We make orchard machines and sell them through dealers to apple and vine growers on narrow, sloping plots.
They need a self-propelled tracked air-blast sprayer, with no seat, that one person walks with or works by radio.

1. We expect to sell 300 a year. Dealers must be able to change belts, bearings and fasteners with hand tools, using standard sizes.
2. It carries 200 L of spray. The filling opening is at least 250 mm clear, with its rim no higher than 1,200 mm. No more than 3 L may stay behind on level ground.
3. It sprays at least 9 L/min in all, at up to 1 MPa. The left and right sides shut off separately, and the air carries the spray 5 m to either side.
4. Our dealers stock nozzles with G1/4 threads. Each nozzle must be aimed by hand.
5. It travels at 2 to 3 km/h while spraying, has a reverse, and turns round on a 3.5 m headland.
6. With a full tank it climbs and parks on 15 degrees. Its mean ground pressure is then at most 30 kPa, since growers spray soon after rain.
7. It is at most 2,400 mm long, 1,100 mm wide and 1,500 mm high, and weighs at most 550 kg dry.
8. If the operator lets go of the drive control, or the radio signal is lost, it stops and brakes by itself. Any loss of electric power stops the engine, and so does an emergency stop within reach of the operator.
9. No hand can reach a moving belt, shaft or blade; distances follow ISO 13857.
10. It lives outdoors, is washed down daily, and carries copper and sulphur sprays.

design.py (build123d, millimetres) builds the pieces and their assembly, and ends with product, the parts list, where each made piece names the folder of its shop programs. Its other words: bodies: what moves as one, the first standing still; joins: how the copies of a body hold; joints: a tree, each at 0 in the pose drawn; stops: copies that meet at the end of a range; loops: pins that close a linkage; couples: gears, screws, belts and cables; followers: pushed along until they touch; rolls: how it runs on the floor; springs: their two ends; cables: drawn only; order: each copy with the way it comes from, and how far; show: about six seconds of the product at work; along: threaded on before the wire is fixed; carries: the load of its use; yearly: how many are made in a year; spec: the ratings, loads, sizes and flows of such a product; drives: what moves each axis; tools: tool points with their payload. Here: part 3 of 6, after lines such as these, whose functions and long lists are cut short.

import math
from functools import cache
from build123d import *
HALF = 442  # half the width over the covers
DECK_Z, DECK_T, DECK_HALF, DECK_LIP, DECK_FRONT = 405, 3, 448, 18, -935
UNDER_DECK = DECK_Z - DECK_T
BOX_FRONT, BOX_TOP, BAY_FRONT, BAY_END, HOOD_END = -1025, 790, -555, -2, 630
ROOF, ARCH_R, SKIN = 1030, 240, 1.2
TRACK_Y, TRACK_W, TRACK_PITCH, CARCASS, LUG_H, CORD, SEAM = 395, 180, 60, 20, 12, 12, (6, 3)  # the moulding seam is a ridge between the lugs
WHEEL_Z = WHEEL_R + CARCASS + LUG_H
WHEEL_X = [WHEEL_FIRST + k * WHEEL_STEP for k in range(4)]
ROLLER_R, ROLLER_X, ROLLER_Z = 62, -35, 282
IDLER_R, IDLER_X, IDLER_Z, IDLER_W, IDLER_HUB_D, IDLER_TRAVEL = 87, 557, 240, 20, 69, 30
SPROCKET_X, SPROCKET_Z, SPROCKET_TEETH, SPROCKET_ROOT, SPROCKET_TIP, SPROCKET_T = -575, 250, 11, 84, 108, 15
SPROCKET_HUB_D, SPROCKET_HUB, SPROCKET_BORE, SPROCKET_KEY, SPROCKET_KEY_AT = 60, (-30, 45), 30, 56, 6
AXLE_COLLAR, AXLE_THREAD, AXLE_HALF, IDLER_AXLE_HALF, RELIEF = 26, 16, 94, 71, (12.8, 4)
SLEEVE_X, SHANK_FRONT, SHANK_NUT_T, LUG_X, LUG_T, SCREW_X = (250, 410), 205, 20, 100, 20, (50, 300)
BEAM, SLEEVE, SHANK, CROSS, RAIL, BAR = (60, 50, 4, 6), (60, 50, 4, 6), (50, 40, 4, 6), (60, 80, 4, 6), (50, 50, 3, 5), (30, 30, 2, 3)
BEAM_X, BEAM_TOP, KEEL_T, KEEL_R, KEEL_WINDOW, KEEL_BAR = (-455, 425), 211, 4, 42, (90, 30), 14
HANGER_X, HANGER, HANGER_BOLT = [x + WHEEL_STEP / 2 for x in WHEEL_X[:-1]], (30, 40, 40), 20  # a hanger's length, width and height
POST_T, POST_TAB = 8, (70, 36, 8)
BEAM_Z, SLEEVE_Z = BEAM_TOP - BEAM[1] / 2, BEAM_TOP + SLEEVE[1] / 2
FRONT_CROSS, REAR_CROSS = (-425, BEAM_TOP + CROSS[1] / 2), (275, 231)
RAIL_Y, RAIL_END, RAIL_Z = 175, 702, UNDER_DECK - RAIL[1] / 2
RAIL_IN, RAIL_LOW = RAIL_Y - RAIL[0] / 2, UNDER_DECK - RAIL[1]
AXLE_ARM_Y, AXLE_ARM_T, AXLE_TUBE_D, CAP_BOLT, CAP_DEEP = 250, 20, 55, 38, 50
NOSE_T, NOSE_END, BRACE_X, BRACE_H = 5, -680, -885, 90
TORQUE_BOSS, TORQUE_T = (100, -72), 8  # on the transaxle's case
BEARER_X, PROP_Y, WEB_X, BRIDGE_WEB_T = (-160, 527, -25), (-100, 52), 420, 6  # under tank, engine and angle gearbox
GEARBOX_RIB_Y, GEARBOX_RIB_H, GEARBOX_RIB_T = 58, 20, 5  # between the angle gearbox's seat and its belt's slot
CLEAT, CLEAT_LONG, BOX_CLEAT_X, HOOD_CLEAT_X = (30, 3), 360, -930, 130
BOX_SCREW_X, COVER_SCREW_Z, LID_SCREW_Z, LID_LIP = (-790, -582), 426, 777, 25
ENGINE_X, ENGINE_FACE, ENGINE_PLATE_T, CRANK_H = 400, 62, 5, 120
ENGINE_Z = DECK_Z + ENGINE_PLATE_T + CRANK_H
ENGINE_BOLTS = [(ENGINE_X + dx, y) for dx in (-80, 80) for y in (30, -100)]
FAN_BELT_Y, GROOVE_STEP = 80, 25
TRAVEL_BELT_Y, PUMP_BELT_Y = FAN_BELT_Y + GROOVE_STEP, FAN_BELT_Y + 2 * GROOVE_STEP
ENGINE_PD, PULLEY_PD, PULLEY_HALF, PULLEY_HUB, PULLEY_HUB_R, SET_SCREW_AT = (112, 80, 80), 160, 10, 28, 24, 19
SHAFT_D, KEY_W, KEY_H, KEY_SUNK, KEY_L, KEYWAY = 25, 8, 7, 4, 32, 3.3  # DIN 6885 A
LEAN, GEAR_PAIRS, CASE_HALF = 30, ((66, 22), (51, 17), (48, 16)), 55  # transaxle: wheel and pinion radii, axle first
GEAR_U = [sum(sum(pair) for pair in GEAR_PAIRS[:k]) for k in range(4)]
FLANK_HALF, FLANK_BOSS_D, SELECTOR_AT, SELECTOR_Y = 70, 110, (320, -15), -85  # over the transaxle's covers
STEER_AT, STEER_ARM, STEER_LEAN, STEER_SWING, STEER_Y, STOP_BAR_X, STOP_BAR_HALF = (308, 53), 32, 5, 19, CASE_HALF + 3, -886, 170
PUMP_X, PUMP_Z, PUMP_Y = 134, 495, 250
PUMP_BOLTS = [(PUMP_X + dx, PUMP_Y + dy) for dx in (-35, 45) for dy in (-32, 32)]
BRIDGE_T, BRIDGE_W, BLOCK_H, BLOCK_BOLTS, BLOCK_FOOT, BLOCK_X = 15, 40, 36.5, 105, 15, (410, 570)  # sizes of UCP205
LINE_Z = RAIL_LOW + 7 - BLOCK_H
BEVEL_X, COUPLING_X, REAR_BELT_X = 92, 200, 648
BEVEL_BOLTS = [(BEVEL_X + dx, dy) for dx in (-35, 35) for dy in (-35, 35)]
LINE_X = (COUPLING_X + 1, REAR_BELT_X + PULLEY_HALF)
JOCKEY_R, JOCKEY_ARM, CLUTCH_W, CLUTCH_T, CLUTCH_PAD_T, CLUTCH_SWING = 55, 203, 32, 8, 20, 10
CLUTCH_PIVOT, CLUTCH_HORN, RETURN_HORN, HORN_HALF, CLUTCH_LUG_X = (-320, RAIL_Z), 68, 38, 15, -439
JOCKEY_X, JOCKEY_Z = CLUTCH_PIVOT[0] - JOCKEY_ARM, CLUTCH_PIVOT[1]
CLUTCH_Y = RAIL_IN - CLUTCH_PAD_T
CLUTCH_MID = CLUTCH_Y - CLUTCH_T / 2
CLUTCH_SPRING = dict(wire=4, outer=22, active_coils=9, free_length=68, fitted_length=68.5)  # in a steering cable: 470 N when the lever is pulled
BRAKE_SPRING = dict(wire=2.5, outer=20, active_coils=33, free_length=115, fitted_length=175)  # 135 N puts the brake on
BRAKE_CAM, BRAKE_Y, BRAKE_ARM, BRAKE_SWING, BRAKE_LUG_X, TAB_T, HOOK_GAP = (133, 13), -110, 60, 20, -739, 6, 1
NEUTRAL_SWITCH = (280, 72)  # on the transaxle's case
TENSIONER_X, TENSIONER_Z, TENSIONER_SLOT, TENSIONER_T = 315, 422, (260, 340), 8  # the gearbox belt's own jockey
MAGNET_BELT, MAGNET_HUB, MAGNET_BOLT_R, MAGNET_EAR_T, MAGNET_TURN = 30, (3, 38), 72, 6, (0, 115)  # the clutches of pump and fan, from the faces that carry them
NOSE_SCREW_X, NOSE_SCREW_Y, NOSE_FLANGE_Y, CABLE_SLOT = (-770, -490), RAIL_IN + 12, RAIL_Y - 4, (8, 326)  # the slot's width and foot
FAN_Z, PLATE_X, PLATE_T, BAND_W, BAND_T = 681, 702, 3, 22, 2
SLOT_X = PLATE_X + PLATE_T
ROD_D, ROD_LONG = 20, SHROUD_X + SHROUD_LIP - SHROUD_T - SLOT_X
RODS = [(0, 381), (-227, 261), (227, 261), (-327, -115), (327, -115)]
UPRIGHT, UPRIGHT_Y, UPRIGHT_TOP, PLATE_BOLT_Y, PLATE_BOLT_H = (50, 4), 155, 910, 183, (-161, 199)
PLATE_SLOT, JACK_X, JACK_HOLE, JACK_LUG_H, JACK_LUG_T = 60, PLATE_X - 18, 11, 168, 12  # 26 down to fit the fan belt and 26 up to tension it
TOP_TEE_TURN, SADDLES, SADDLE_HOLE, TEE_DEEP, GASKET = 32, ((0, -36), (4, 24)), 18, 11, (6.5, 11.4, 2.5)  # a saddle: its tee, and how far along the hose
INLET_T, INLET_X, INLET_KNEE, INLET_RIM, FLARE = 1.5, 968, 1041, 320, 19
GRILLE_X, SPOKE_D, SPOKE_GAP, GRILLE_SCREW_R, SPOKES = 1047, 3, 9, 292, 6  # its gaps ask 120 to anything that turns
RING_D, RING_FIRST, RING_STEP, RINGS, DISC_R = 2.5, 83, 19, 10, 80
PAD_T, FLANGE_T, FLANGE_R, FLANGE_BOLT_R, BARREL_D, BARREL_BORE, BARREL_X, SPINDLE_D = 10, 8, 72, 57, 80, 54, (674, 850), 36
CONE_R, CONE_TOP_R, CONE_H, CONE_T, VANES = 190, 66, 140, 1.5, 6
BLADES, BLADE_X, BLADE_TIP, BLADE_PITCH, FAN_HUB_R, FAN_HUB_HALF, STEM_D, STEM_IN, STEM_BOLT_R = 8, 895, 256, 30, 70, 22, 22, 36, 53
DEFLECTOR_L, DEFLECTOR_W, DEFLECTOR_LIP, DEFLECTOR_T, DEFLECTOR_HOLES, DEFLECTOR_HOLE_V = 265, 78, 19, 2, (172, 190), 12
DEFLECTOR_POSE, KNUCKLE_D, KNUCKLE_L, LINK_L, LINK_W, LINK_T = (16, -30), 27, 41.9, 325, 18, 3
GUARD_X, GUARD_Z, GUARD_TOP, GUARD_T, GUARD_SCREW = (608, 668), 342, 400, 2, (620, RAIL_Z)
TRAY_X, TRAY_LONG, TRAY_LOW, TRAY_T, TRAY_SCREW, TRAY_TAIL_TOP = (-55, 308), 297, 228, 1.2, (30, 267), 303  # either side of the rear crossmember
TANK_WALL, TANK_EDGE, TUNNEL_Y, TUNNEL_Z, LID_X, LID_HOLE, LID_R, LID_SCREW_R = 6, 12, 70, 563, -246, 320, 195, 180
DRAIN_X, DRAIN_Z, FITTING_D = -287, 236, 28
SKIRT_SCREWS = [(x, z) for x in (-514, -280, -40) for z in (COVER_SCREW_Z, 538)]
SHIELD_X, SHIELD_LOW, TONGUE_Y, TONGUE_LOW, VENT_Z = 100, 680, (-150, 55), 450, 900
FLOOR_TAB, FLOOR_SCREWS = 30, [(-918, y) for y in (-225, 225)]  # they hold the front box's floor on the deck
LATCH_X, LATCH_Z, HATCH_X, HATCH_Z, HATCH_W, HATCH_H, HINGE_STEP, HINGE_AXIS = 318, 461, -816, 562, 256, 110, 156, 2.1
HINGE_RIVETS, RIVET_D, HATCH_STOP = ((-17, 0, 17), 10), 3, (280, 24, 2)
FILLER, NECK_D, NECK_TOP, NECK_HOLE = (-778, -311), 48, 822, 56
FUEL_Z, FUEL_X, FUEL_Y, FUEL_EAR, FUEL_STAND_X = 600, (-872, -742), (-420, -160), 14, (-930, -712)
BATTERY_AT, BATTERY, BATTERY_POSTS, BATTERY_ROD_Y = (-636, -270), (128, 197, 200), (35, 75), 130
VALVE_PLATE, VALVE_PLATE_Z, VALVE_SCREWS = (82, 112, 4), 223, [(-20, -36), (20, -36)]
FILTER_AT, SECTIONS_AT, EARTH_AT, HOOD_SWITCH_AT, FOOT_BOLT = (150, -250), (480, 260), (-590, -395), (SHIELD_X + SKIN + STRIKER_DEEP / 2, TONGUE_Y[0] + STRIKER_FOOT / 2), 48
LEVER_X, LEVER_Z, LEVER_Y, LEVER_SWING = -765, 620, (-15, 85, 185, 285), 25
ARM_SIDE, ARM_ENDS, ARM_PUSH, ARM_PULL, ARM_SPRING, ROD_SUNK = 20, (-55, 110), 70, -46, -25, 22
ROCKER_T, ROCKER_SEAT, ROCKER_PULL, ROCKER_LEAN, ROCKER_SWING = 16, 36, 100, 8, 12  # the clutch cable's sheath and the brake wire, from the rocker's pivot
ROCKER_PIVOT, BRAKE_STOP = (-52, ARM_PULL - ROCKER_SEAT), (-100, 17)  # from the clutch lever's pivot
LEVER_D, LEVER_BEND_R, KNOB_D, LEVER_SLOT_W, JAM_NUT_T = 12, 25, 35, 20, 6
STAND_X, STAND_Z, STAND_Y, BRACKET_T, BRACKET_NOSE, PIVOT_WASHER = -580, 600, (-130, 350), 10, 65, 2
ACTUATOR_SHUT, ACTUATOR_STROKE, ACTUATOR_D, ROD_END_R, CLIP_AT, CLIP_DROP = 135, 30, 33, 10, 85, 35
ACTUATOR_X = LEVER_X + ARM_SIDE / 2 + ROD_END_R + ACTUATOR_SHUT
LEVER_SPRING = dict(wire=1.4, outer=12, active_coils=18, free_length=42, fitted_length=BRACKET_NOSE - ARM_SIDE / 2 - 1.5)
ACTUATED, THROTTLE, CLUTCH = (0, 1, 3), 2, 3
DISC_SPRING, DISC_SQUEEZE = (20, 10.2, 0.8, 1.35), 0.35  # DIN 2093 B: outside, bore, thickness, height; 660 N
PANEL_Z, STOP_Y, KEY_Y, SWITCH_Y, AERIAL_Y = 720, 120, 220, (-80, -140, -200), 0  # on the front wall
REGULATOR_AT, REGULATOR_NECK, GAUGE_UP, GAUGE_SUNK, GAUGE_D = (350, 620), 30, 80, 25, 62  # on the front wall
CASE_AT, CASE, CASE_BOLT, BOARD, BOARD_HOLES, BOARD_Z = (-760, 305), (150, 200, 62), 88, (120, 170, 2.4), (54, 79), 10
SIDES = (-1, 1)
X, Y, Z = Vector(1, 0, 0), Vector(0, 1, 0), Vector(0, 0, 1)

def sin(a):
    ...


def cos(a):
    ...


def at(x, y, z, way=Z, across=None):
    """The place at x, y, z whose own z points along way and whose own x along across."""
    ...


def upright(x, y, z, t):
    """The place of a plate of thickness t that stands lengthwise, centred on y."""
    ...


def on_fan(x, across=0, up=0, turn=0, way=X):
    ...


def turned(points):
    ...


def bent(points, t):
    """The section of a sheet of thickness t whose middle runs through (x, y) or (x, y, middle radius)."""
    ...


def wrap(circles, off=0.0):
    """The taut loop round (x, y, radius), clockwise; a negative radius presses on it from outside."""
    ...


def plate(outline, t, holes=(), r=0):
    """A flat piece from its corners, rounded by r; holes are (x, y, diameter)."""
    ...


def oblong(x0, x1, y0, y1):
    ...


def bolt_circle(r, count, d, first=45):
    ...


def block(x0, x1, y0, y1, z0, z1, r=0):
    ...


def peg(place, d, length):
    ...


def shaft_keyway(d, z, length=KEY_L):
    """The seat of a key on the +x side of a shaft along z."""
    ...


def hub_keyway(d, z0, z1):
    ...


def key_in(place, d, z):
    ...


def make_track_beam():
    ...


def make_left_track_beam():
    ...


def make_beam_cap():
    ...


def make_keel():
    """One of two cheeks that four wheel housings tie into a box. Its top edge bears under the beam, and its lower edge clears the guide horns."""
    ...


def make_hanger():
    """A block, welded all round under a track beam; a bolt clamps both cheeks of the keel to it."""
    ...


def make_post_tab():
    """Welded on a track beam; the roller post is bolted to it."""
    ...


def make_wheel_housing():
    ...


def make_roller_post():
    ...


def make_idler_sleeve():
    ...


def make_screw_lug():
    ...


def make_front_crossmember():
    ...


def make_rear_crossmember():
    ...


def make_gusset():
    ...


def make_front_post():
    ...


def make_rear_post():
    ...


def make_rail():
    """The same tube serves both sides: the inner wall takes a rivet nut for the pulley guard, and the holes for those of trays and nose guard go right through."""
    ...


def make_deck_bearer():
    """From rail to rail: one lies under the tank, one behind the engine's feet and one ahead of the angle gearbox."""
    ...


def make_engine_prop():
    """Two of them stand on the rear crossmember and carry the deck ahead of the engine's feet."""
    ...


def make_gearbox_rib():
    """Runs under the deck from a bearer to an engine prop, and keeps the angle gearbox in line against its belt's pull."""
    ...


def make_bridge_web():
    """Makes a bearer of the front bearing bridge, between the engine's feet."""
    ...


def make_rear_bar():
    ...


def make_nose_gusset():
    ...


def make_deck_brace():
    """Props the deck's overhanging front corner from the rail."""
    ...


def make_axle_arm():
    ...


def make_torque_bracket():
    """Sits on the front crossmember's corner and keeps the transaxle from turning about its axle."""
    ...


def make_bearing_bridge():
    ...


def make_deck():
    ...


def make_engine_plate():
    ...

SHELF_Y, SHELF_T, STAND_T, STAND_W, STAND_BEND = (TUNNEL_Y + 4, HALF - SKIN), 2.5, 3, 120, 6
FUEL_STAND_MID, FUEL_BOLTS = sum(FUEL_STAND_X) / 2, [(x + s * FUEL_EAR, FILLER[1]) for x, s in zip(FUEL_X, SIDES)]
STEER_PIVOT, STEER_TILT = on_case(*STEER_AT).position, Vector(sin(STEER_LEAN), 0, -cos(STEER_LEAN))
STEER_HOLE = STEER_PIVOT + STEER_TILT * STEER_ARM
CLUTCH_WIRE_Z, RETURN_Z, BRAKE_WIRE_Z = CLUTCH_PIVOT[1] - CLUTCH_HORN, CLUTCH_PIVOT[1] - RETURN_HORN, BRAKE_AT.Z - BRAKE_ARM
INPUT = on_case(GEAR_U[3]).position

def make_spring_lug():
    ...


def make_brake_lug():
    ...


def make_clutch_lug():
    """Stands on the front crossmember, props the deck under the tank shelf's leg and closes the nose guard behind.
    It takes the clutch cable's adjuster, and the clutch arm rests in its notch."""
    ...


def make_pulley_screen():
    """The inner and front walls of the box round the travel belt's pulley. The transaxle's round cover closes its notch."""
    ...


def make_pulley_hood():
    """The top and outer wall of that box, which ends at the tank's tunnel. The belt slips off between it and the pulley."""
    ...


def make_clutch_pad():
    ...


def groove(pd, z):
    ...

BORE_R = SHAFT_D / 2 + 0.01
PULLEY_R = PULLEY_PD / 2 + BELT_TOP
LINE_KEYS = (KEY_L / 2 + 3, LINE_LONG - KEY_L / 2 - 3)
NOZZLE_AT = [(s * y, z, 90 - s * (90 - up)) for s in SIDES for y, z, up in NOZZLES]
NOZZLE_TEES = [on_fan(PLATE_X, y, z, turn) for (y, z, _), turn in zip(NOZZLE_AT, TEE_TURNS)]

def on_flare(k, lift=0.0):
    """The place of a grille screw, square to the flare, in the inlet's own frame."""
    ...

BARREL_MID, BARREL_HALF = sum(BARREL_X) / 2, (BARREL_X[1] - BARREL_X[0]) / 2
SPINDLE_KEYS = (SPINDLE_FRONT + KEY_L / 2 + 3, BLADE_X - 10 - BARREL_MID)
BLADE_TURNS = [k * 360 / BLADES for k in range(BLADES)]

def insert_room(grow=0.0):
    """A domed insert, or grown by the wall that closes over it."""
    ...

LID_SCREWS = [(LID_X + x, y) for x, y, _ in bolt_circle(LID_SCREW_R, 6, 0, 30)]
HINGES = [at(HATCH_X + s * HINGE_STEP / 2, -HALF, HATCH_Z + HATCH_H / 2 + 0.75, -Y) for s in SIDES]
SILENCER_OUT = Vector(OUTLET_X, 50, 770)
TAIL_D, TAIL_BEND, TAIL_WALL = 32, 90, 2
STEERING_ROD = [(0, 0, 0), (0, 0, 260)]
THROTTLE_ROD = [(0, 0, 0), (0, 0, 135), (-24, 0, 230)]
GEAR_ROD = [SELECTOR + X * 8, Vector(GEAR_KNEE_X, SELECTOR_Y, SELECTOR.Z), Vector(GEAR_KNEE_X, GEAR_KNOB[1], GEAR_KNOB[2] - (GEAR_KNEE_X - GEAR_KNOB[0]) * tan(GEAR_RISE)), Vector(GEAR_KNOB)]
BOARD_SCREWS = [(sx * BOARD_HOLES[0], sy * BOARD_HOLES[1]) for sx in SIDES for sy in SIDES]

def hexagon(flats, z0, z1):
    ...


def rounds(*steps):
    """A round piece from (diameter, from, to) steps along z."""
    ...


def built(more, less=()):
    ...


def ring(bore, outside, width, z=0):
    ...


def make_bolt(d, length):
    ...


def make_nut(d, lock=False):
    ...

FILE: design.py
def make_cable_tie():
    """Round the lever beam and the starter cable under it."""
    c, r = BAR[0] / 2 - BAR[3], BAR[3]
    loop = [(-c, c, r), (c, c, r), (c, -c, r), (0, -BAR[1] / 2 - 4.5, 4.5), (-c, -c, r)]
    return plate(Face(wrap(loop, 1.3), [wrap(loop)]), 4.8)


def make_inner_ring(size):
    return ring(size[0], size[0] + 0.32 * (size[1] - size[0]), size[2])


def make_outer_ring(size):
    d, big, w = size
    r, land = (d + 0.32 * (big - d)) / 2 + 0.05, big / 2 - 0.16 * (big - d)
    return turned([(r, 0.3), (land, 0.3), (land, 0), (big / 2, 0), (big / 2, w), (land, w), (land, w - 0.3), (r, w - 0.3)])


# ---------------------------------------------------------------- units as sold
def on_cylinder(reach, y=-100):
    """A place on the engine's leaning cylinder, in the engine's frame: the crank lies along y."""
    return at(0, y, 0, Vector(-cos(25), 0, sin(25)), Y) * Pos(0, 0, reach)


ENGINE_AT = Vector(ENGINE_X, ENGINE_FACE, ENGINE_Z)
ENGINE_TAPS = [(x - ENGINE_X, y - ENGINE_FACE) for x, y in ENGINE_BOLTS]
OUTLET_PORT = SILENCER_OUT - ENGINE_AT


def make_engine():
    fins = [block(-62, 62, -58, 58, 0, 4).moved(on_cylinder(115 + 11 * k)) for k in range(10)]
    more = [block(-105, 115, -185, -10, -CRANK_H + 8, 95, 28), block(-102, 102, -182, -14, -CRANK_H, -CRANK_H + 30, 4), peg(at(0, -12, 0, Y), 146, 12),
            peg(on_cylinder(60), 96, 170), *fins, block(-52, 52, -50, 50, 0, 52, 10).moved(on_cylinder(224)), peg(at(100, -186, 70, Y), 72, 130), peg(at(108, -60, -70, X), 26, 20)]
    return built(more, [peg(at(0, -150, 0, Y), 30.2, 151), *[peg(at(*p, -CRANK_H), 10, 26) for p in ENGINE_TAPS]])


def make_engine_cowl():
    return built([block(-190, 118, -245, -186, -108, 128, 26), peg(at(0, -244, 0, -Y), 190, 42)], [peg(at(x, -286, z, Y), 16, 4) for x, z, _ in bolt_circle(70, 14, 0)])


def make_air_cleaner():
    return built([block(-250, -90, -265, -150, 190, 300, 18), peg(at(-150, -215, 128), 44, 64)])


def make_silencer():
    can = block(-215, -20, -135, OUTLET_PORT.Y - 20, 192, 290, 24)
    return built([can, peg(at(*(OUTLET_PORT - Y * 32), Y), TAIL_D + 8, 32), peg(at(-50, -80, 95), 36, 100)], [peg(at(*(OUTLET_PORT - Y * 30), Y), TAIL_D, 31)])


CRANK_KEY = TRAVEL_BELT_Y - ENGINE_FACE


def make_crankshaft():
    return built([rounds((30, -148, FAN_BELT_Y - PULLEY_HALF - ENGINE_FACE), (SHAFT_D, FAN_BELT_Y - PULLEY_HALF - ENGINE_FACE, 96))], [shaft_keyway(SHAFT_D, CRANK_KEY)])


def gear_room(grow):
    """The transaxle's outline: the hull round its wheels."""
    return Face(wrap([(0, 0, GEAR_PAIRS[0][0] + grow), (GEAR_U[3] + 25, 0, 34 + grow)]))


TUBE_END = TRACK_Y + SPROCKET_HUB[0] - 3


def make_transaxle():
    """z is across the machine and points left."""
    shell = Solid.extrude(gear_room(14), Z * 2 * CASE_HALF).moved(Pos(0, 0, -CASE_HALF))
    rim = Solid.extrude(gear_room(20), Z * 14).moved(Pos(0, 0, -7))
    bosses = [peg(at(u, v, -40), 20, 80) for u, v in ((-84, 0), (-40, 76), (-40, -76), (70, 74), (70, -74), (210, 57), (210, -57))]
    tubes = rounds((70, -TUBE_END, 50 - TUBE_END), (AXLE_TUBE_D, 50 - TUBE_END, -67), (FLANK_BOSS_D, -67, 67), (AXLE_TUBE_D, 67, TUBE_END - 50), (70, TUBE_END - 50, TUBE_END))
    more = [shell.fillet(10, shell.edges().filter_by(lambda e: abs(e.center().Z) > 1)), rim, *bosses, tubes, block(255, 342, -42, 72, -CASE_HALF, CASE_HALF, 8),
            peg(at(GEAR_U[1], 0, -FLANK_HALF), 64, 2 * FLANK_HALF), peg(at(*NEUTRAL_SWITCH, 0, Y) * Pos(0, 0, -2), 20, 28),  # the tracks' disc brakes, the neutral switch
            peg(at(GEAR_U[2], 0, 40), 84, 55), peg(at(*TORQUE_BOSS, 0), 30, CASE_HALF), peg(at(GEAR_U[3], 0, -FLANK_HALF), FLANK_BOSS_D, 28)]
    room = Solid.extrude(gear_room(6), Z * 84).moved(Pos(0, 0, -42))
    bores = [rounds((36.2, -TUBE_END, TUBE_END)), *[peg(at(u, 0, -50), 20.2, 100) for u in GEAR_U[1:3]], peg(at(GEAR_U[3], 0, -71), SHAFT_D + 0.2, 121),
             peg(at(*TORQUE_BOSS, CASE_HALF - 24), 10, 24), peg(at(*STEER_AT, -CASE_HALF), 12.2, 2 * CASE_HALF), peg(at(*SELECTOR_AT, -20), 16.2, 80), peg(at(*BRAKE_CAM, 60), 12.2, 40)]
    return built(more, [room, *bores])


def make_half_axle():
    """With its bull wheel; z runs outward from the machine's middle."""
    seat, end = TRACK_Y + SPROCKET_HUB[0], TRACK_Y + SPROCKET_HUB[1]
    axle = rounds((2 * GEAR_PAIRS[0][0] - 0.4, 0.5, 16), (36, 16, seat), (SPROCKET_BORE, seat, end - 2), (AXLE_THREAD, end - 2, end + 29))
    return built([axle], [shaft_keyway(SPROCKET_BORE, TRACK_Y + SPROCKET_KEY_AT, SPROCKET_KEY)])


def make_steering_shaft():
    return rounds((20, -49.5, -16), (2 * GEAR_PAIRS[0][1], -16, 16), (20, 16, 20), (2 * GEAR_PAIRS[1][0] - 0.4, 20, 36), (20, 36, 49.5))


def make_countershaft():
    return rounds((20, -49.5, -36), (2 * GEAR_PAIRS[2][0] - 0.4, -36, -20), (20, -20, 20), (2 * GEAR_PAIRS[1][1], 20, 36), (20, 36, 49.5))


def make_input_shaft():
    end = TRAVEL_BELT_Y + PULLEY_HALF
    return built([rounds((SHAFT_D, -49.5, 20), (2 * GEAR_PAIRS[2][1], 20, 36), (SHAFT_D, 36, end))], [shaft_keyway(SHAFT_D, end - KEY_L / 2 - 3)])


def make_steering_arm():
    arm = plate(bent([(-10, 0), (STEER_ARM + 10, 0)], 20), 5, [(STEER_ARM, 0, 6)], 6).moved(Pos(0, 0, CASE_HALF + 0.5))
    return built([arm, rounds((12, 5, CASE_HALF + 1))])


def make_brake_arm():
    """With its cam shaft, which enters the drum; z = 0 is the arm's middle."""
    arm = plate(SlotCenterPoint((0, -BRAKE_ARM / 2), (0, 0), 28), 5, [(s * 6, -BRAKE_ARM, 5) for s in SIDES]).moved(Pos(0, 0, -2.5))
    return built([arm, rounds((12, BRAKE_Y + 60.5, BRAKE_Y + 95.2), (20, BRAKE_Y + 95.2, 0))])


def make_selector():
    return built([rounds((16, -19.5, -SELECTOR_Y)), block(-10, 24, -11, 11, -SELECTOR_Y - 11, -SELECTOR_Y + 11, 2)], [peg(at(-8, 0, -SELECTOR_Y, X), LEVER_D, 33)])

BEVEL_HALF, PUMP_NOSE = 50, PUMP_Y - PUMP_BELT_Y - MAGNET_BELT
MAGNET_END = MAGNET_HUB[1] - 0.5  # of the shaft, which a screw draws into the hub
MAGNET_KEY = MAGNET_END - KEY_L / 2 - 1.5


def magnet_ears(t, d):
    return plate(SlotOverall(2 * MAGNET_BOLT_R + 24, 24) + Circle(50), t, [(0, 0, 46), *[(s * MAGNET_BOLT_R, 0, d) for s in SIDES]])


def make_clutch_coil():
    """The standing half of an electromagnetic clutch."""
    return built([magnet_ears(8, 6), ring(46, 110, 18)])


def make_clutch_pulley():
    """Hub, rotor, armature and pulley turn as one while the coil is on"""
    (back, front), near, far = MAGNET_HUB, MAGNET_BELT - PULLEY_HALF, MAGNET_BELT + PULLEY_HALF
    section = [(BORE_R, back), (22.9, back), (22.9, 18.4), (56, 18.4), (56, 27), (68, 27), (68, near), (PULLEY_R, near), *groove(PULLEY_PD, MAGNET_BELT), (PULLEY_R, far), (68, far), (68, 33), (56, 33), (56, front), (BORE_R, front)]
    return built([turned(section)], [hub_keyway(SHAFT_D, back, front)])


def clutch_shaft(body, face):
    """Ends a shaft for a clutch that stands on that face: collar, key seat and tapped centre."""
    end = rounds((30, face + 0.3, face + MAGNET_HUB[0]), (SHAFT_D, face + MAGNET_HUB[0], face + MAGNET_END))
    return built([body, end], [shaft_keyway(SHAFT_D, face + MAGNET_KEY), peg(at(0, 0, face + MAGNET_END, -Z), 8, 22)])


def make_angle_gearbox():
    top = UNDER_DECK - LINE_Z
    more = [block(-BEVEL_HALF, BEVEL_HALF, -BEVEL_HALF, BEVEL_HALF, -BEVEL_HALF, BEVEL_HALF, 8), block(-46, 46, -46, 46, 30, top), peg(at(BEVEL_HALF - 1, 0, 0, X), 70, 11),
            at(0, BEVEL_HALF - MAGNET_EAR_T, 0, Y, Z) * Rot(0, 0, MAGNET_TURN[1]) * magnet_ears(MAGNET_EAR_T, 6.6)]
    less = [block(-38, 38, -38, 38, -38, 38), *[peg(at(0, 0, 0, way), SHAFT_D + 0.2, 70) for way in (X, Y)], *[peg(at(x - BEVEL_X, y, top, -Z), 8, 20) for x, y in BEVEL_BOLTS]]
    return built(more, less)


def mitre_wheel(end):
    return turned([(0, 18.5), (18, 18.5), (30, 30.5), (30, 37.5), (SHAFT_D / 2, 37.5), (SHAFT_D / 2, end), (0, end)])


def make_angle_input():
    return clutch_shaft(mitre_wheel(BEVEL_HALF + 1), BEVEL_HALF)


def make_angle_output(end):
    return built([mitre_wheel(end)], [shaft_keyway(SHAFT_D, end - KEY_L / 2 - 3)])


def make_coupling():
    return built([rounds((50, -38, -17), (70, -17, -3), (62, -3, 3), (70, 3, 17), (50, 17, 38))], [rounds((SHAFT_D, -38, 38)), hub_keyway(SHAFT_D, -38, 38), *[peg(at(0, 0, s * 28, Y), 8, 26) for s in SIDES]])


def make_pillow_block():
    """Housing with the insert's outer ring; the shaft lies along y."""
    more = [plate(oblong(-70, 70, -19, 19), BLOCK_FOOT, r=11), peg(at(0, -11.5, BLOCK_H, Y), 69, 23), block(-34.5, 34.5, -11.5, 11.5, 5, BLOCK_H), peg(Pos(0, 0, BLOCK_H) * Rot(0, 40, 0), 6, 41)]
    return built(more, [peg(at(0, -20, BLOCK_H, Y), 33.8, 40), *[peg(at(s * BLOCK_BOLTS / 2, 0, 0), 13, BLOCK_FOOT) for s in SIDES]])


COLLAR_SCREW_AT = 14.8


def make_pillow_block_ring():
    return built([ring(SHAFT_D, 33.7, 34.1, -14.3)], [peg(at(0, 0, COLLAR_SCREW_AT, Y), 6, 20)])


JOCKEY_MID = CLUTCH_Y - CLUTCH_T - TRAVEL_BELT_Y
JOCKEY_LONG = JOCKEY_MID + 12


def make_jockey_hub():
    return built([rounds((24, 0, JOCKEY_MID - 11), (17, JOCKEY_MID - 11, JOCKEY_MID + 11), (24, JOCKEY_MID + 11, JOCKEY_LONG))], [rounds((10.5, 0, JOCKEY_LONG))])


def make_jockey_wheel():
    half = [(8.55, 10.8), (JOCKEY_R + 5, 10.8), (JOCKEY_R + 5, 9), (JOCKEY_R, 9)]
    return turned([(r, JOCKEY_MID - z) for r, z in half] + [(r, JOCKEY_MID + z) for r, z in half[::-1]])


PUMP_AT = Vector(PUMP_X, PUMP_Y, PUMP_Z)
PUMP_PORTS = dict(suction=PUMP_AT + Vector(150, 98, -25), pressure=PUMP_AT + Vector(205, 50, 62), regulator=PUMP_AT + Vector(150, 98, 62), agitator=PUMP_AT + Vector(150, 12, 76))


def make_pump():
    foot = DECK_Z - PUMP_Z
    ribs = [block(-62, 50, y - 2, y + 2, -48, 62) for y in range(-48, 49, 16)]
    more = [block(-56, 75, -66, 66, -56, 56, 18), *ribs, block(-48, 58, -46, 46, foot, -40), peg(at(0, -PUMP_NOSE, 0, Y), 76, PUMP_NOSE + 78), peg(at(20, 0, 50), 24, 26), *[peg(at(70, y, 0, X), 30, 50) for y in (-38, 0, 38)],
            at(0, MAGNET_EAR_T - PUMP_NOSE, 0, -Y, Z) * Rot(0, 0, MAGNET_TURN[0]) * magnet_ears(MAGNET_EAR_T, 6.6)]
    return built(more, [peg(at(0, -PUMP_NOSE, 0, Y), SHAFT_D + 0.2, PUMP_NOSE + 61), *[peg(at(x - PUMP_X, y - PUMP_Y, foot), 10, 24) for x, y in PUMP_BOLTS]])


def make_pump_head():
    """Brass head with air chamber and hose tails."""
    caps = [hexagon(22, 0, 8).moved(at(180, y, 0, X)) for y in (-38, 0, 38)]
    chamber = turned([(0, 36), (11, 36), (11, 60), (30, 75), (30, 150, 14), (0, 150)]).moved(Pos(150, -36, 0))
    tails = [peg(at(150, 60, -25, Y), 19, 38), peg(at(150, 60, 62, Y), 13, 38), peg(at(160, 50, 62, X), 13, 45), peg(at(150, 12, 36), 10, 40)]
    return built([block(120, 180, -66, 66, -42, 40, 5), *caps, chamber, peg(at(150, 50, 36), 34, 42), *tails])


def make_pump_crank():
    return clutch_shaft(rounds((SHAFT_D, -60.5, PUMP_NOSE + 1)), PUMP_NOSE)


REGULATOR_TAILS = [at(0, 0, -40, Y), at(0, 0, -30, -Z)]  # inlet, bypass


def make_regulator():
    """z = 0 is the panel's face, and y points down."""
    body = rounds((44, -55, -SKIN), (REGULATOR_NECK, -SKIN, 12))
    more = [body, block(-11, 11, -GAUGE_UP - 12, 0, -52, -GAUGE_SUNK, 3), *[peg(tail, d, 58) for tail, d in zip(REGULATOR_TAILS, (13, 19))]]
    return built(more, [rounds((10.1, -20, 12)), peg(at(0, -GAUGE_UP, -GAUGE_SUNK, -Z), 13, 14)])


def make_regulator_knob():
    return built([rounds((10, -19.8, 12.2), (28, 12.2, 42))], [peg(at(x, y, 20), 6, 22) for x, y, _ in bolt_circle(15, 8, 0)])


def make_gauge():
    return built([rounds((13, -11, 0)), block(-7, 7, -7, 7, 0, 8), rounds((GAUGE_D, 8, 35.5))], [rounds((GAUGE_D - 5, 33, 36))])


def foot_plate():
    return plate(oblong(-FOOT_BOLT - 10, FOOT_BOLT + 10, -30, 30), 5, [(s * FOOT_BOLT, 0, 6.6) for s in SIDES], 6)


FILTER_TAILS = [at(0, 0, 34, -Z), at(0, 0, 148, Vector(-sin(60), cos(60)), Z)]


def make_filter():
    return built([foot_plate(), rounds((72, 4, 55), (62, 55, 165)), *[peg(tail, 19, 70) for tail in FILTER_TAILS]])


def make_section_valves():
    coils = [part.moved(Pos(0, s * 32, 0)) for s in SIDES for part in (rounds((40, 50, 105), (14, 105, 112)), block(-45, -15, -14, 14, 65, 95, 3), peg(at(0, 0, 30, X), 12, 62))]
    return built([foot_plate(), block(-24, 24, -62, 62, 4, 52, 5), *coils, peg(at(-62, 32, 30, X), 13, 50)])


def make_tank_fitting():
    return built([rounds((FITTING_D, -TANK_WALL, 0), (44, 0, 3), (26, 3, 12), (19, 12, 36))], [rounds((14, -TANK_WALL, 36))])


def make_agitator():
    """A 1.2 mm jet draws tank liquid through the side ports of its venturi."""
    body = turned([(0, -80), (13, -80), (9, -40), (13, -30), (13, -TANK_WALL), (FITTING_D / 2, -TANK_WALL), (FITTING_D / 2, 0), (22, 0), (22, 3), (9, 3), (9, 12), (5, 12), (5, 36), (0, 36)])
    venturi = turned([(0, -80), (10, -80), (4, -42), (7, -28), (7, -16), (0.6, -16), (0.6, -12), (3, -9), (3, 36), (0, 36)])
    return built([body], [venturi, peg(at(-15, 0, -22, X), 10, 30)])


def make_tank_insert():
    return built([insert_room()], [rounds((8, 0, 17))])


LID_THREAD = 296


def make_lid_ring():
    section = [(LID_THREAD / 2, -19), (141, -19), (141, -22), (LID_HOLE / 2 - 0.5, -22), (LID_HOLE / 2 - 0.5, 0), (LID_R, 0), (LID_R, 7, 2), (LID_THREAD / 2, 7)]
    return built([turned(section)], [rounds((5.5, 0, 4), (10.5, 4, 8)).moved(Pos(x - LID_X, y, 0)) for x, y in LID_SCREWS])


def make_tank_lid():
    cap = turned([(0, -12), (LID_THREAD / 2, -12), (LID_THREAD / 2, 7), (170, 7), (170, 11, 2), (0, 12)])
    grips = [plate([(s * x, z) for x, z in ((56, 10), (160, 10), (154, 36), (62, 32))], 24, r=3).moved(at(0, 12, 0, -Y)) for s in SIDES]
    return built([cap, *grips, rounds((70, 10, 22), (92, 22, 29))])


def make_strainer():
    return turned([(0, -190), (115, -190), (140, -19), (LID_THREAD / 2 - 1, -19), (LID_THREAD / 2 - 1, -17), (138.5, -17), (113.5, -188), (0, -188)])


NOZZLE_H = 40


def make_nozzle_tee():
    """Lies on the back plate's front face; its hose tails run along y."""
    return built([hexagon(22, -24, 0), peg(at(0, -28, -13, Y), 10, 56)], [rounds((6.5, -16, -TEE_DEEP), (13, -TEE_DEEP, 0)), peg(at(0, -28, -14.5, Y), 5, 56)])


def make_blanking_cap():
    return built([rounds((13, -14, 2))], [rounds((10, -14, 0))])


def make_nozzle_stem():
    return built([rounds((13, -PLATE_T - 9, 0)), hexagon(19, 0, 10), rounds((14, 10, NOZZLE_H + 20), (20, NOZZLE_H + 20, NOZZLE_H + 26))], [rounds((6.5, -PLATE_T - 9, NOZZLE_H))])


def make_nozzle_body():
    heads = [peg(at(0, 0, NOZZLE_H, X), 20, 26), peg(at(0, 0, NOZZLE_H, -X), 22, 26), block(12, 24, -21, 21, NOZZLE_H - 5, NOZZLE_H + 5, 2)]
    body = rounds((26, 10.2, 22), (32, 22, NOZZLE_H + 12), (26, NOZZLE_H + 12, NOZZLE_H + 19), (34, NOZZLE_H + 19, NOZZLE_H + 36))
    flutes = [peg(at(x, y, NOZZLE_H + 19), 7, 17) for x, y, _ in bolt_circle(18.5, 8, 0)]  # on the anti-drip cap
    return built([body, *heads], [rounds((14.1, 10, NOZZLE_H + 19.8), (20.4, NOZZLE_H + 19.8, NOZZLE_H + 26.4)), *flutes])


def make_nozzle_cap():
    cap = turned([(0, 26), (15, 26), (15, 38, 2), (9, 39), (7, 45, 1), (0, 45)])
    return built([cap, block(-4, 4, -19, 19, 26, 37, 1.5)], [block(-9, 9, -0.8, 0.8, 42, 46)])


def make_drain_valve():
    """z runs inward from the valve plate's inner face."""
    return built([rounds((44, 0, 20), (38, 20, 62), (44, 62, 84), (19, 84, 110)), peg(at(0, 0, 42, Y), 18, 27)], [rounds((26.4, 0, 16), (15, 16, 110)), rounds((12.2, 14, 18), (8.2, 18, 27)).moved(at(0, 0, 42, Y))])


def make_drain_handle():
    return built([block(-34, 34, -6, 6, 0, 14, 3), rounds((12, -12.9, -9.1), (8, -9.1, 0), (20, 0, 10))])


def make_drain_spout():
    t = VALVE_PLATE[2]
    return built([rounds((26.4, -t - 14, 0), (34, 0, 6), (25, 6, 62))], [rounds((18, -t - 14, 62))])


def make_water_trap():
    return rounds((4, -132, -112), (12, -112, -104), (28, -104, -62), (34, -62, -48), (18, -48, 0), (12, 0, 22))


FUEL_H, FUEL_TAP = NECK_TOP - FUEL_Z, Vector(sum(FUEL_X) / 2, FUEL_Y[0] + 20, FUEL_Z - 28)


def make_fuel_tank():
    """Its origin lies under the filler neck; the tap hangs just behind the hatch."""
    (x0, x1), (y0, y1), top = [x - FILLER[0] for x in FUEL_X], [y - FILLER[1] for y in FUEL_Y], BOX_TOP - FUEL_Z - 8
    ears = plate(oblong(x0 - FUEL_EAR - 11, x1 + FUEL_EAR + 11, -20, 20), 3, [(x - FILLER[0], 0, 6.6) for x, _ in FUEL_BOLTS], 5)
    tap = [part.moved(Pos(FUEL_TAP - Vector(*FILLER, FUEL_Z))) for part in (rounds((18, -10, 31)), peg(at(0, 0, 0, Y), 6, 22), block(-14, 14, -18, -8, -3, 3))]
    more = [ears, block(x0, x1, y0, y1, 2, top, 10), rounds((NECK_D, 60, FUEL_H)), *tap]
    return built(more, [block(x0 + 1, x1 - 1, y0 + 1, y1 - 1, 3, top - 1, 9), rounds((42, 50, FUEL_H))])


def make_fuel_cap():
    return turned([(0, -14), (21, -14), (21, 0), (30, 0), (30, 12, 2), (0, 13)])


def make_battery():
    (w, l, h), (dx, dy) = BATTERY, BATTERY_POSTS
    return built([block(-w / 2, w / 2, -l / 2, l / 2, 0, h - 22, 4), *[peg(at(dx, s * dy, h - 23), 17, 23) for s in SIDES]])


HOOD_SWITCH_H, HOOD_SWITCH_TRAVEL = 30, 6


def make_hood_switch():
    return built([rounds((12, -16, 0), (24, 0, HOOD_SWITCH_H))], [rounds((8.1, 8, HOOD_SWITCH_H))])


def make_switch_plunger():
    top = TONGUE_LOW - DECK_Z
    return rounds((8, 11, top - 4), (22, top - 4, top))


def make_actuator():
    """The rear eye is at the origin, its pin along y; the rod points along z."""
    gear = plate(Face(wrap([(0, 0, 22), (38, 0, 22)])), 30).moved(Pos(0, 0, 14))
    more = [gear, block(-10, 10, -10, 10, 0, 15), peg(at(0, -10, 0, Y), 20, 20), rounds((ACTUATOR_D, 43, 118)), peg(at(38, 0, 43), 32, 59)]
    return built(more, [peg(at(0, -11, 0, Y), 6.1, 22), rounds((20.2, 42, 119))])


def make_actuator_rod():
    end = Solid.make_sphere(ROD_END_R).moved(Pos(0, 0, ACTUATOR_SHUT))
    return built([rounds((2 * ROD_END_R, 42.5, ACTUATOR_SHUT)), end])


CLIP_FACE = 10 + BRACKET_T


def make_actuator_clip():
    """In the actuator's frame; its tab lies on the bracket's far face."""
    tab = block(-CLIP_DROP - 9, 0, -CLIP_FACE - 2, -CLIP_FACE, -10, 10)
    return built([ring(ACTUATOR_D, 2 * CLIP_FACE + 2, 20, -10), tab], [peg(at(-CLIP_DROP, 0, 0, -Y), 6.6, 30)])


def make_ball_knob():
    return built([Solid.make_sphere(KNOB_D / 2).moved(Pos(0, 0, 14))], [block(-20, 20, -20, 20, -10, 0), rounds((LEVER_D, 0, 18))])


def make_grip():
    return built([turned([(0, 0), (13, 0, 2), (15, 45), (14, 85, 4), (0, 85)])], [rounds((LEVER_D - 0.4, 0, 72))])


def make_hinge_leaf(fixed):
    """The pin lies along x; the fixed leaf points to +y."""
    s, knuckles = (1, ((-25, -9), (9, 25))) if fixed else (-1, ((-8.8, 8.8),))
    more = [block(-25, 25, *sorted((s * 2.6, s * 16)), 0, 1)] + [part for a, b in knuckles for part in (peg(at(a, 0, HINGE_AXIS, X), 2 * HINGE_AXIS, b - a), block(a, b, *sorted((s * 0.8, s * 3)), 0, 1))]
    pin = peg(at(-10, 0, HINGE_AXIS, X), 2.2 if fixed else 2.3, 20)
    holes = [peg(at(x, s * HINGE_RIVETS[1], 0), RIVET_D + 0.1, 1) for x in HINGE_RIVETS[0]]
    return built(more + [pin], holes) if fixed else built(more, [pin, *holes])


LATCH_PIN, CATCH_Y = (0, -8, 8), -66


def make_latch_base():
    """The latch hangs down from y = 0 on a wall at z = 0."""
    return built([block(-9, 9, -44, 0, 0, 1.5), block(-6, 6, -14, -2, 0, 11), peg(at(-9, *LATCH_PIN[1:], X), 3, 18)])


def make_latch_lever():
    cheeks = [block(*sorted((s * 6.3, s * 8.3)), -50, -3, 3, 15) for s in SIDES]
    bail = plate(oblong(-10, 10, CATCH_Y - 7, -44), 3, r=4).cut(block(-6.3, 6.3, CATCH_Y - 3.25, -43, -1, 4)).moved(Pos(0, 0, 9))
    lock = rounds((10, 4, 19)).moved(Pos(0, -32, 0))
    return built([*cheeks, block(-8.3, 8.3, -50, -16, 13.5, 15), bail, lock], [peg(at(-10, *LATCH_PIN[1:], X), 3.1, 20), block(-3, 3, -32.6, -31.4, 16, 20)])


def make_catch(stand):
    return built([block(-13, 13, CATCH_Y - 8, CATCH_Y + 5, stand, stand + 1.5), block(-6.1, 6.1, CATCH_Y - 3, CATCH_Y + 2, stand, 13)])


def make_panel_switch(*head):
    """A 22 mm operator; z = 0 is the panel's face."""
    return rounds((22, -30, 0), (29.5, 0, 11), *head)


def make_selector_switch():
    return built([make_panel_switch((20, 11, 14)), block(-3, 3, -13, 13, 13, 27, 1.5)])


def make_contact_block():
    return built([rounds((29, -SKIN - 6, -SKIN)), block(-15, 15, -21, 21, -47, -SKIN - 6, 2)], [rounds((22, -31, 0))])


CASE_LID_SCREWS = [(sx * (CASE[0] / 2 - 7), sy * (CASE[1] / 2 - 7)) for sx in SIDES for sy in SIDES]
GLAND_X, GLAND_Y, GLAND_Z, AERIAL_JACK = (-50, -25, 0, 25, 50), (-65, -39, -13, 13, 39, 65), 42, (-40, 65)
SIDE_TERMINALS, SUPPLY_Y = -48, -47.5
GLANDS = [at(x, -CASE[1] / 2, GLAND_Z, -Y) for x in GLAND_X] + [at(-CASE[0] / 2, y, GLAND_Z, -X) for y in GLAND_Y]


def make_control_case():
    w, l, h = CASE
    shell = built([plate(oblong(-w / 2, w / 2, -l / 2, l / 2), h, r=7)], [block(3 - w / 2, w / 2 - 3, 3 - l / 2, l / 2 - 3, 3, h)])
    ears = plate(oblong(-CASE_BOLT - 9, CASE_BOLT + 9, -15, 15), 3, [(s * CASE_BOLT, 0, 6.6) for s in SIDES], 4)
    more = [shell, ears, *[peg(at(*p, 2), 7, BOARD_Z - 2) for p in BOARD_SCREWS], *[peg(at(*p, 2), 11, h - 2) for p in CASE_LID_SCREWS]]
    less = [*[peg(at(*p, BOARD_Z, -Z), 3, 7) for p in BOARD_SCREWS], *[peg(at(*p, h, -Z), 4, 12) for p in CASE_LID_SCREWS], *[peg(p * Pos(0, 0, -3), 16, 3) for p in GLANDS]]
    return built(more, less)


def make_case_lid():
    w, l, _ = CASE
    return plate(oblong(-w / 2, w / 2, -l / 2, l / 2), 4, [(*p, 4.5) for p in CASE_LID_SCREWS], 7)


def make_gland():
    return built([rounds((16, -8, 0), (15.2, 0, 6), (21, 6, 25)), hexagon(19, 0, 3.5)], [rounds((10, -8, 25))])


# ---------------------------------------------------------------- places
AXLES = [(x, s * TRACK_Y, WHEEL_Z) for s in SIDES for x in WHEEL_X] + [(ROLLER_X, s * TRACK_Y, ROLLER_Z) for s in SIDES] + [(IDLER_X, s * TRACK_Y, IDLER_Z) for s in SIDES]
AXLE_ENDS = [at(*p, Y * s) for p in AXLES for s in SIDES]
FORKS = [(s * TRACK_Y, t) for s in SIDES for t in SIDES]
KEEL_HALF = HANGER[1] / 2 + KEEL_T
KEEL_BOLTS = [at(x, s * (TRACK_Y - KEEL_HALF), BEAM_TOP - BEAM[1] - HANGER_BOLT, -Y * s) for s in SIDES for x in HANGER_X]
POST_BOLTS = [at(ROLLER_X, s * (TRACK_Y - POST_T / 2 - POST_TAB[2]), BEAM_TOP + HANGER_BOLT, -Y * s) for s in SIDES]
SPROCKETS = [at(SPROCKET_X, s * TRACK_Y, SPROCKET_Z, Y * s) for s in SIDES]
CRANK, INPUT_SHAFT, PUMP_CRANK = at(*ENGINE_AT, Y, Z), at(*INPUT, Y, Z), at(*PUMP_AT, -Y, Z)
BEVEL_IN, BEVEL_OUT, LONG_SHAFT, SPINDLE_AT = at(BEVEL_X, 0, LINE_Z, Y, Z), at(BEVEL_X, 0, LINE_Z, X, Z), at(LINE_X[0], 0, LINE_Z, X, Z), at(BARREL_MID, 0, FAN_Z, X, Z)
BEVEL_OUT_END = COUPLING_X - BEVEL_X - 1
MAGNETS = [PUMP_CRANK * Pos(0, 0, PUMP_NOSE), BEVEL_IN * Pos(0, 0, BEVEL_HALF)]
COILS = [p * Rot(0, 0, turn) for p, turn in zip(MAGNETS, MAGNET_TURN)]
COIL_BOLTS = [p * at(s * MAGNET_BOLT_R, 0, -MAGNET_EAR_T, -Z) for p in COILS for s in SIDES]
ENGINE_PULLEY_AT, COUPLING_AT = at(ENGINE_X, FAN_BELT_Y, ENGINE_Z, Y, Z), at(COUPLING_X, 0, LINE_Z, X, Z)
PULLEYS = [at(INPUT.X, TRAVEL_BELT_Y, INPUT.Z, -Y, Z), at(REAR_BELT_X, 0, LINE_Z, -X, Z), at(REAR_BELT_X, 0, FAN_Z, X, Z)]
KEY_END = KEY_L / 2 + 3
KEYS = [key_in(CRANK, SHAFT_D, CRANK_KEY), key_in(INPUT_SHAFT, SHAFT_D, TRAVEL_BELT_Y + PULLEY_HALF - KEY_END), *[key_in(p, SHAFT_D, MAGNET_KEY) for p in MAGNETS],
        key_in(BEVEL_OUT, SHAFT_D, BEVEL_OUT_END - KEY_END), *[key_in(LONG_SHAFT, SHAFT_D, z) for z in LINE_KEYS],
        *[key_in(SPINDLE_AT, SHAFT_D, z) for z in SPINDLE_KEYS]]
SET_SCREW_L = 12
SET_SCREWS = [p * at(0, SHAFT_D / 2 + SET_SCREW_L, z, Y) for p, z in [(ENGINE_PULLEY_AT, 2 * GROOVE_STEP + SET_SCREW_AT), *[(p, SET_SCREW_AT) for p in PULLEYS], (COUPLING_AT, -28), (COUPLING_AT, 28)]]
BLOCKS = [at(x, 0, LINE_Z + BLOCK_H, -Z, Y) for x in BLOCK_X]
BLOCK_RINGS = [p * at(0, 0, BLOCK_H, -Y) for p in BLOCKS]
COLLAR_SCREWS = [p * at(0, SHAFT_D / 2 + 6, COLLAR_SCREW_AT, Y) for p in BLOCK_RINGS]
BLOCK_SEATS = [p * Pos(s * BLOCK_BOLTS / 2, 0, BLOCK_FOOT) for p in BLOCKS for s in SIDES]
STEER_ARMS = [at(*STEER_PIVOT, Y * s, STEER_TILT) for s in SIDES]
STEER_STOPS = [at(STOP_BAR_X - BAR[0] / 2, s * STEER_Y, STEER_HOLE.Z, -X) for s in SIDES]
STEER_HOOKS = [STEER_HOLE + Vector(-13, s * STEER_Y) for s in SIDES]
EYE_HOOKS = [p - X * CLUTCH_SPRING["fitted_length"] for p in STEER_HOOKS]
JOCKEYS = [at(JOCKEY_X, CLUTCH_Y - CLUTCH_T, JOCKEY_Z, -Y), at(TENSIONER_X, FAN_BELT_Y + JOCKEY_MID, TENSIONER_Z, -Y)]
BLADE_AT = [on_fan(BLADE_X, turn=90 + a) for a in BLADE_TURNS]
FLANGE_X = PLATE_X - PAD_T - FLANGE_T
CONE_AT = on_fan(SLOT_X + CONE_H, way=-X)
NOZZLE_HEADS = [on_fan(SLOT_X, y, z, turn) for y, z, turn in NOZZLE_AT]
LINE_ENDS = [NOZZLE_TEES[n] * at(0, s * 28, -13, Y * s) for n, s in ((0, -1), (5, 1))]
FLARE_SEATS = [on_fan(INLET_X) * on_flare(k) for k in range(SPOKES)]
RING_X = GRILLE_X - (SPOKE_D + RING_D) / 2
PIVOT, FRICTION_T = Vector(SLOT_X + ROD_LONG / 2, 0, FAN_Z + RODS[0][1]), (ROD_LONG - 2 * KNUCKLE_L) / 3  # three 3 mm washers, squeezed by a fifth
DEFLECTORS = [Pos(PIVOT) * Rot(a, 0, 0) * Rot(0, 0, 180 * k) for k, a in enumerate(DEFLECTOR_POSE)]
LINK_PINS = [(p * Pos(s * DEFLECTOR_W / 2, -DEFLECTOR_HOLE_V, u)).position for p, s, u in zip(DEFLECTORS, (1, -1), DEFLECTOR_HOLES)]
LINK_WAY = (LINK_PINS[1] - LINK_PINS[0]).normalized()
BRACKET_FACE = [y - ARM_SIDE / 2 - PIVOT_WASHER for y in LEVER_Y]
BRACKETS = [upright(LEVER_X, y - BRACKET_T / 2, LEVER_Z, BRACKET_T) for y in BRACKET_FACE]
ACTUATORS = [at(ACTUATOR_X, BRACKET_FACE[k] + 10, LEVER_Z + ARM_PUSH, -X, Z) for k in ACTUATED]
CLIPS = [p * Pos(0, 0, CLIP_AT) for p in ACTUATORS]
LEVER_STOPS = [at(LEVER_X + x, y, LEVER_Z + z, -X, -Z) for y, (x, z) in zip(LEVER_Y, [(-BRACKET_NOSE, ARM_PULL)] * 3 + [BRAKE_STOP])]
ROCKER = Pos(LEVER_X + ROCKER_PIVOT[0], LEVER_Y[CLUTCH], LEVER_Z + ROCKER_PIVOT[1]) * Rot(0, -ROCKER_LEAN, 0)
ROCKER_ADJUSTER, ROCKER_PIN = ROCKER * at(TAB_T - ROCKER_T / 2, 0, ROCKER_SEAT, -X), at(ROCKER.position.X, BRACKET_FACE[CLUTCH], ROCKER.position.Z, Y)
CLUTCH_LUG, BRAKE_LUG = at(CLUTCH_LUG_X, CLUTCH_MID, CLUTCH_WIRE_Z, -X), at(BRAKE_LUG_X, BRAKE_Y, BRAKE_WIRE_Z, -X, -Y)
BRAKE_ANCHOR = at(FRONT_CROSS[0] - CROSS[0] / 2, BRAKE_Y, BRAKE_WIRE_Z, -X)
ADJUSTERS = [*LEVER_STOPS, CLUTCH_LUG, BRAKE_LUG, *STEER_STOPS]
LEVER_SPRINGS = [at(*(p.position + Vector(0.7, 0, ARM_SPRING - ARM_PULL)), X) for p in LEVER_STOPS[:THROTTLE]] + [at(CLUTCH_PIVOT[0] + HORN_HALF + 1.5, CLUTCH_MID, RETURN_Z, X)]
RETURN_END = LEVER_SPRINGS[2].position + X * LEVER_SPRING["fitted_length"]
ANCHOR_HOOK = BRAKE_ANCHOR.position - X * (TAB_T + HOOK_GAP)
BRAKE_HOOK = ANCHOR_HOOK - X * BRAKE_SPRING["fitted_length"]
LEVER_FEET = [Pos(LEVER_X, y, LEVER_Z + ARM_ENDS[1] - ROD_SUNK) for y in LEVER_Y]
LEVER_PIVOTS = [at(LEVER_X, y, LEVER_Z, Y) for y in BRACKET_FACE]
FREE_PIVOTS = [LEVER_PIVOTS[k] for k in ACTUATED] + [ROCKER_PIN]
DISC_STACK, DISC_HIGH = LEVER_PIVOTS[THROTTLE] * at(0, 0, -BRACKET_T, -Z), DISC_SPRING[3] - DISC_SQUEEZE
KNOB_SUNK = 16


def knob_on(points):
    way = (Vector(points[-1]) - Vector(points[-2])).normalized()
    return at(*(Vector(points[-1]) - way * KNOB_SUNK), way, Y)


KNOBS = [p * knob_on(rod) for p, rod in zip(LEVER_FEET, (STEERING_ROD, STEERING_ROD, THROTTLE_ROD))] + [knob_on(GEAR_ROD)]
HATCH_TOP = HINGES[0].position.Z
LATCHES = [at(LATCH_X, -HALF, LATCH_Z, -Y), at(LATCH_X, HALF, LATCH_Z, Y, -X), at(HATCH_X, -HALF, HATCH_Z - 6, -Y)]
PANEL = [at(BOX_FRONT, y, PANEL_Z, -X) for y in (STOP_Y, KEY_Y, *SWITCH_Y, AERIAL_Y)]
REGULATOR = at(BOX_FRONT, *REGULATOR_AT, -X)
BEAM_FACE = -TRACK_Y - BEAM[0] / 2
DRAIN = at(DRAIN_X, BEAM_FACE, DRAIN_Z, Y, -X)
CASE_PLACE = Pos(*CASE_AT, DECK_Z)
BATTERY_TOP = DECK_Z + BATTERY[2] - 22
CLEAT_Y = HALF - SKIN
COVER_SCREWS = [(at(x, s * HALF, COVER_SCREW_Z, Y * s), CLEAT[1]) for s in SIDES for x in BOX_SCREW_X] + [(at(x, HALF, z, Y), SHELF_T) for x, z in SKIRT_SCREWS]
BOX_LID_SCREWS = [(at(x, s * HALF, LID_SCREW_Z, Y * s), SKIN) for s in SIDES for x in BOX_SCREW_X]
BOX_FLOOR_SCREWS = [(at(*p, UNDER_DECK, -Z), DECK_T) for p in FLOOR_SCREWS]
GUARD_NUTS = [at(GUARD_SCREW[0], s * RAIL_IN, GUARD_SCREW[1], -Y * s) for s in SIDES]
TRAY_NUTS = [at(x + dx, s * RAIL_Y, RAIL_LOW, -Z) for s in SIDES for x in TRAY_X for dx in TRAY_SCREW]

NOSE_NUTS = [at(x, NOSE_SCREW_Y, RAIL_LOW, -Z) for x in NOSE_SCREW_X]
JACK = Pos(JACK_X, 0, UPRIGHT_TOP + BAR[1])


def copies(piece, places):
    return [place * piece for place in places]


if __name__ == "__main__":
    assembly = Compound(children=[
        at(BEAM_X[0], -TRACK_Y, BEAM_Z, X) * make_left_track_beam(),  # Left track beam-1
        at(BEAM_X[0], TRACK_Y, BEAM_Z, X) * make_track_beam(),  # Right track beam-1
        *copies(make_beam_cap(), [at(x, s * TRACK_Y, BEAM_Z, X) for s in SIDES for x in (BEAM_X[0] - 3, BEAM_X[1])]),  # Beam cap
        *copies(make_hanger(), [at(x, s * TRACK_Y, BEAM_TOP - BEAM[1], -Z) for s in SIDES for x in HANGER_X]),  # Hanger
        *copies(make_keel(), [upright(0, y + t * (KEEL_HALF - KEEL_T / 2), WHEEL_Z, KEEL_T) for y, t in FORKS]),  # Keel
        *copies(make_post_tab(), [upright(ROLLER_X, s * (TRACK_Y - (POST_T + POST_TAB[2]) / 2), BEAM_TOP, POST_TAB[2]) for s in SIDES]),  # Post tab
        *copies(make_roller_post(), [upright(ROLLER_X, s * TRACK_Y, ROLLER_Z, POST_T) for s in SIDES]),  # Roller post
        *copies(make_wheel_housing(), [at(*p, Y) for p in AXLES[:10]]),  # Wheel housing
        *copies(make_bolt(12, 65), KEEL_BOLTS),  # Keel bolt
        *copies(make_bolt(12, 35), POST_BOLTS),  # Post bolt
        *copies(make_nut(12, True), [p * at(0, 0, -grip, -Z) for bolts, grip in ((KEEL_BOLTS, 2 * KEEL_HALF), (POST_BOLTS, POST_TAB[2] + POST_T)) for p in bolts]),  # Keel nut
        *copies(make_idler_sleeve(), [at(SLEEVE_X[0], s * TRACK_Y, SLEEVE_Z, X) for s in SIDES]),  # Idler sleeve
        *copies(make_screw_lug(), [at(LUG_X, s * TRACK_Y, SLEEVE_Z, X) for s in SIDES]),  # Screw lug
        at(FRONT_CROSS[0], BEAM_FACE, FRONT_CROSS[1], Y) * make_front_crossmember(),  # Front crossmember-1
        at(REAR_CROSS[0], BEAM_FACE + BEAM[0], REAR_CROSS[1], Y) * make_rear_crossmember(),  # Rear crossmember-1
        *copies(make_gusset(), [upright(FRONT_CROSS[0] + CROSS[0] / 2, s * (TRACK_Y + 15), BEAM_TOP, 5) for s in SIDES]),  # Gusset
        *copies(make_front_post(), [at(FRONT_CROSS[0], s * RAIL_Y, RAIL_LOW, -Z) for s in SIDES]),  # Front post
        *copies(make_rear_post(), [at(REAR_CROSS[0], s * RAIL_Y, RAIL_LOW, -Z) for s in SIDES]),  # Rear post
        *copies(make_rail(), [at(DECK_FRONT, s * RAIL_Y, RAIL_Z, X, -Y * s) for s in SIDES]),  # Rail
        *copies(make_rear_bar(), [at(HOOD_END - BAR[0] / 2 + 6, s * (RAIL_IN + RAIL[0]), UNDER_DECK - BAR[1] / 2, Y * s) for s in SIDES]),  # Rear bar
        *copies(make_nose_gusset(), [upright(0, s * RAIL_Y, RAIL_LOW, NOSE_T) for s in SIDES]),  # Nose gusset
        *copies(make_deck_brace(), [at(BRACE_X - s * NOSE_T / 2, s * (RAIL_IN + RAIL[0]), UNDER_DECK, X * s, Y * s) for s in SIDES]),  # Deck brace
        *copies(make_axle_arm(), [upright(SPROCKET_X, s * AXLE_ARM_Y, SPROCKET_Z, AXLE_ARM_T) for s in SIDES]),  # Axle arm
        *copies(make_bearing_bridge(), [Pos(x, 0, LINE_Z + BLOCK_H) for x in BLOCK_X]),  # Bearing bridge
        at(WEB_X - BRIDGE_WEB_T / 2, 0, 0, X) * make_bridge_web(),  # Bridge web-1
        *copies(make_deck_bearer(), [at(x, -RAIL_IN, UNDER_DECK - BAR[1] / 2, Y) for x in BEARER_X]),  # Deck bearer
        *copies(make_engine_prop(), [at(REAR_CROSS[0], y, UNDER_DECK, -Z) for y in PROP_Y]),  # Engine prop
        upright(0, GEARBOX_RIB_Y, 0, GEARBOX_RIB_T) * make_gearbox_rib(),  # Gearbox rib-1
        at(CLUTCH_PIVOT[0], RAIL_IN, CLUTCH_PIVOT[1], -Y) * make_clutch_pad(),  # Clutch pad-1
        at(*(RETURN_END + X * HOOK_GAP), X) * make_spring_lug(),  # Spring lug-1
        CLUTCH_LUG * at(0, 0, TAB_T, -Z) * make_clutch_lug(),  # Clutch lug-1
        BRAKE_LUG * make_brake_lug(),  # Brake lug-1
        upright(FRONT_CROSS[0] - CROSS[0] / 2, -CASE_HALF - TORQUE_T / 2, FRONT_CROSS[1] + CROSS[1] / 2, TORQUE_T) * make_torque_bracket(),  # Torque bracket-1
        Pos(0, 0, DECK_Z) * make_deck(),  # Deck-1
        Pos(0, 0, DECK_Z) * make_engine_plate(),  # Engine plate-1
        Pos() * make_pulley_screen(),  # Pulley screen-1
        Pos() * make_pulley_hood(),  # Pulley hood-1
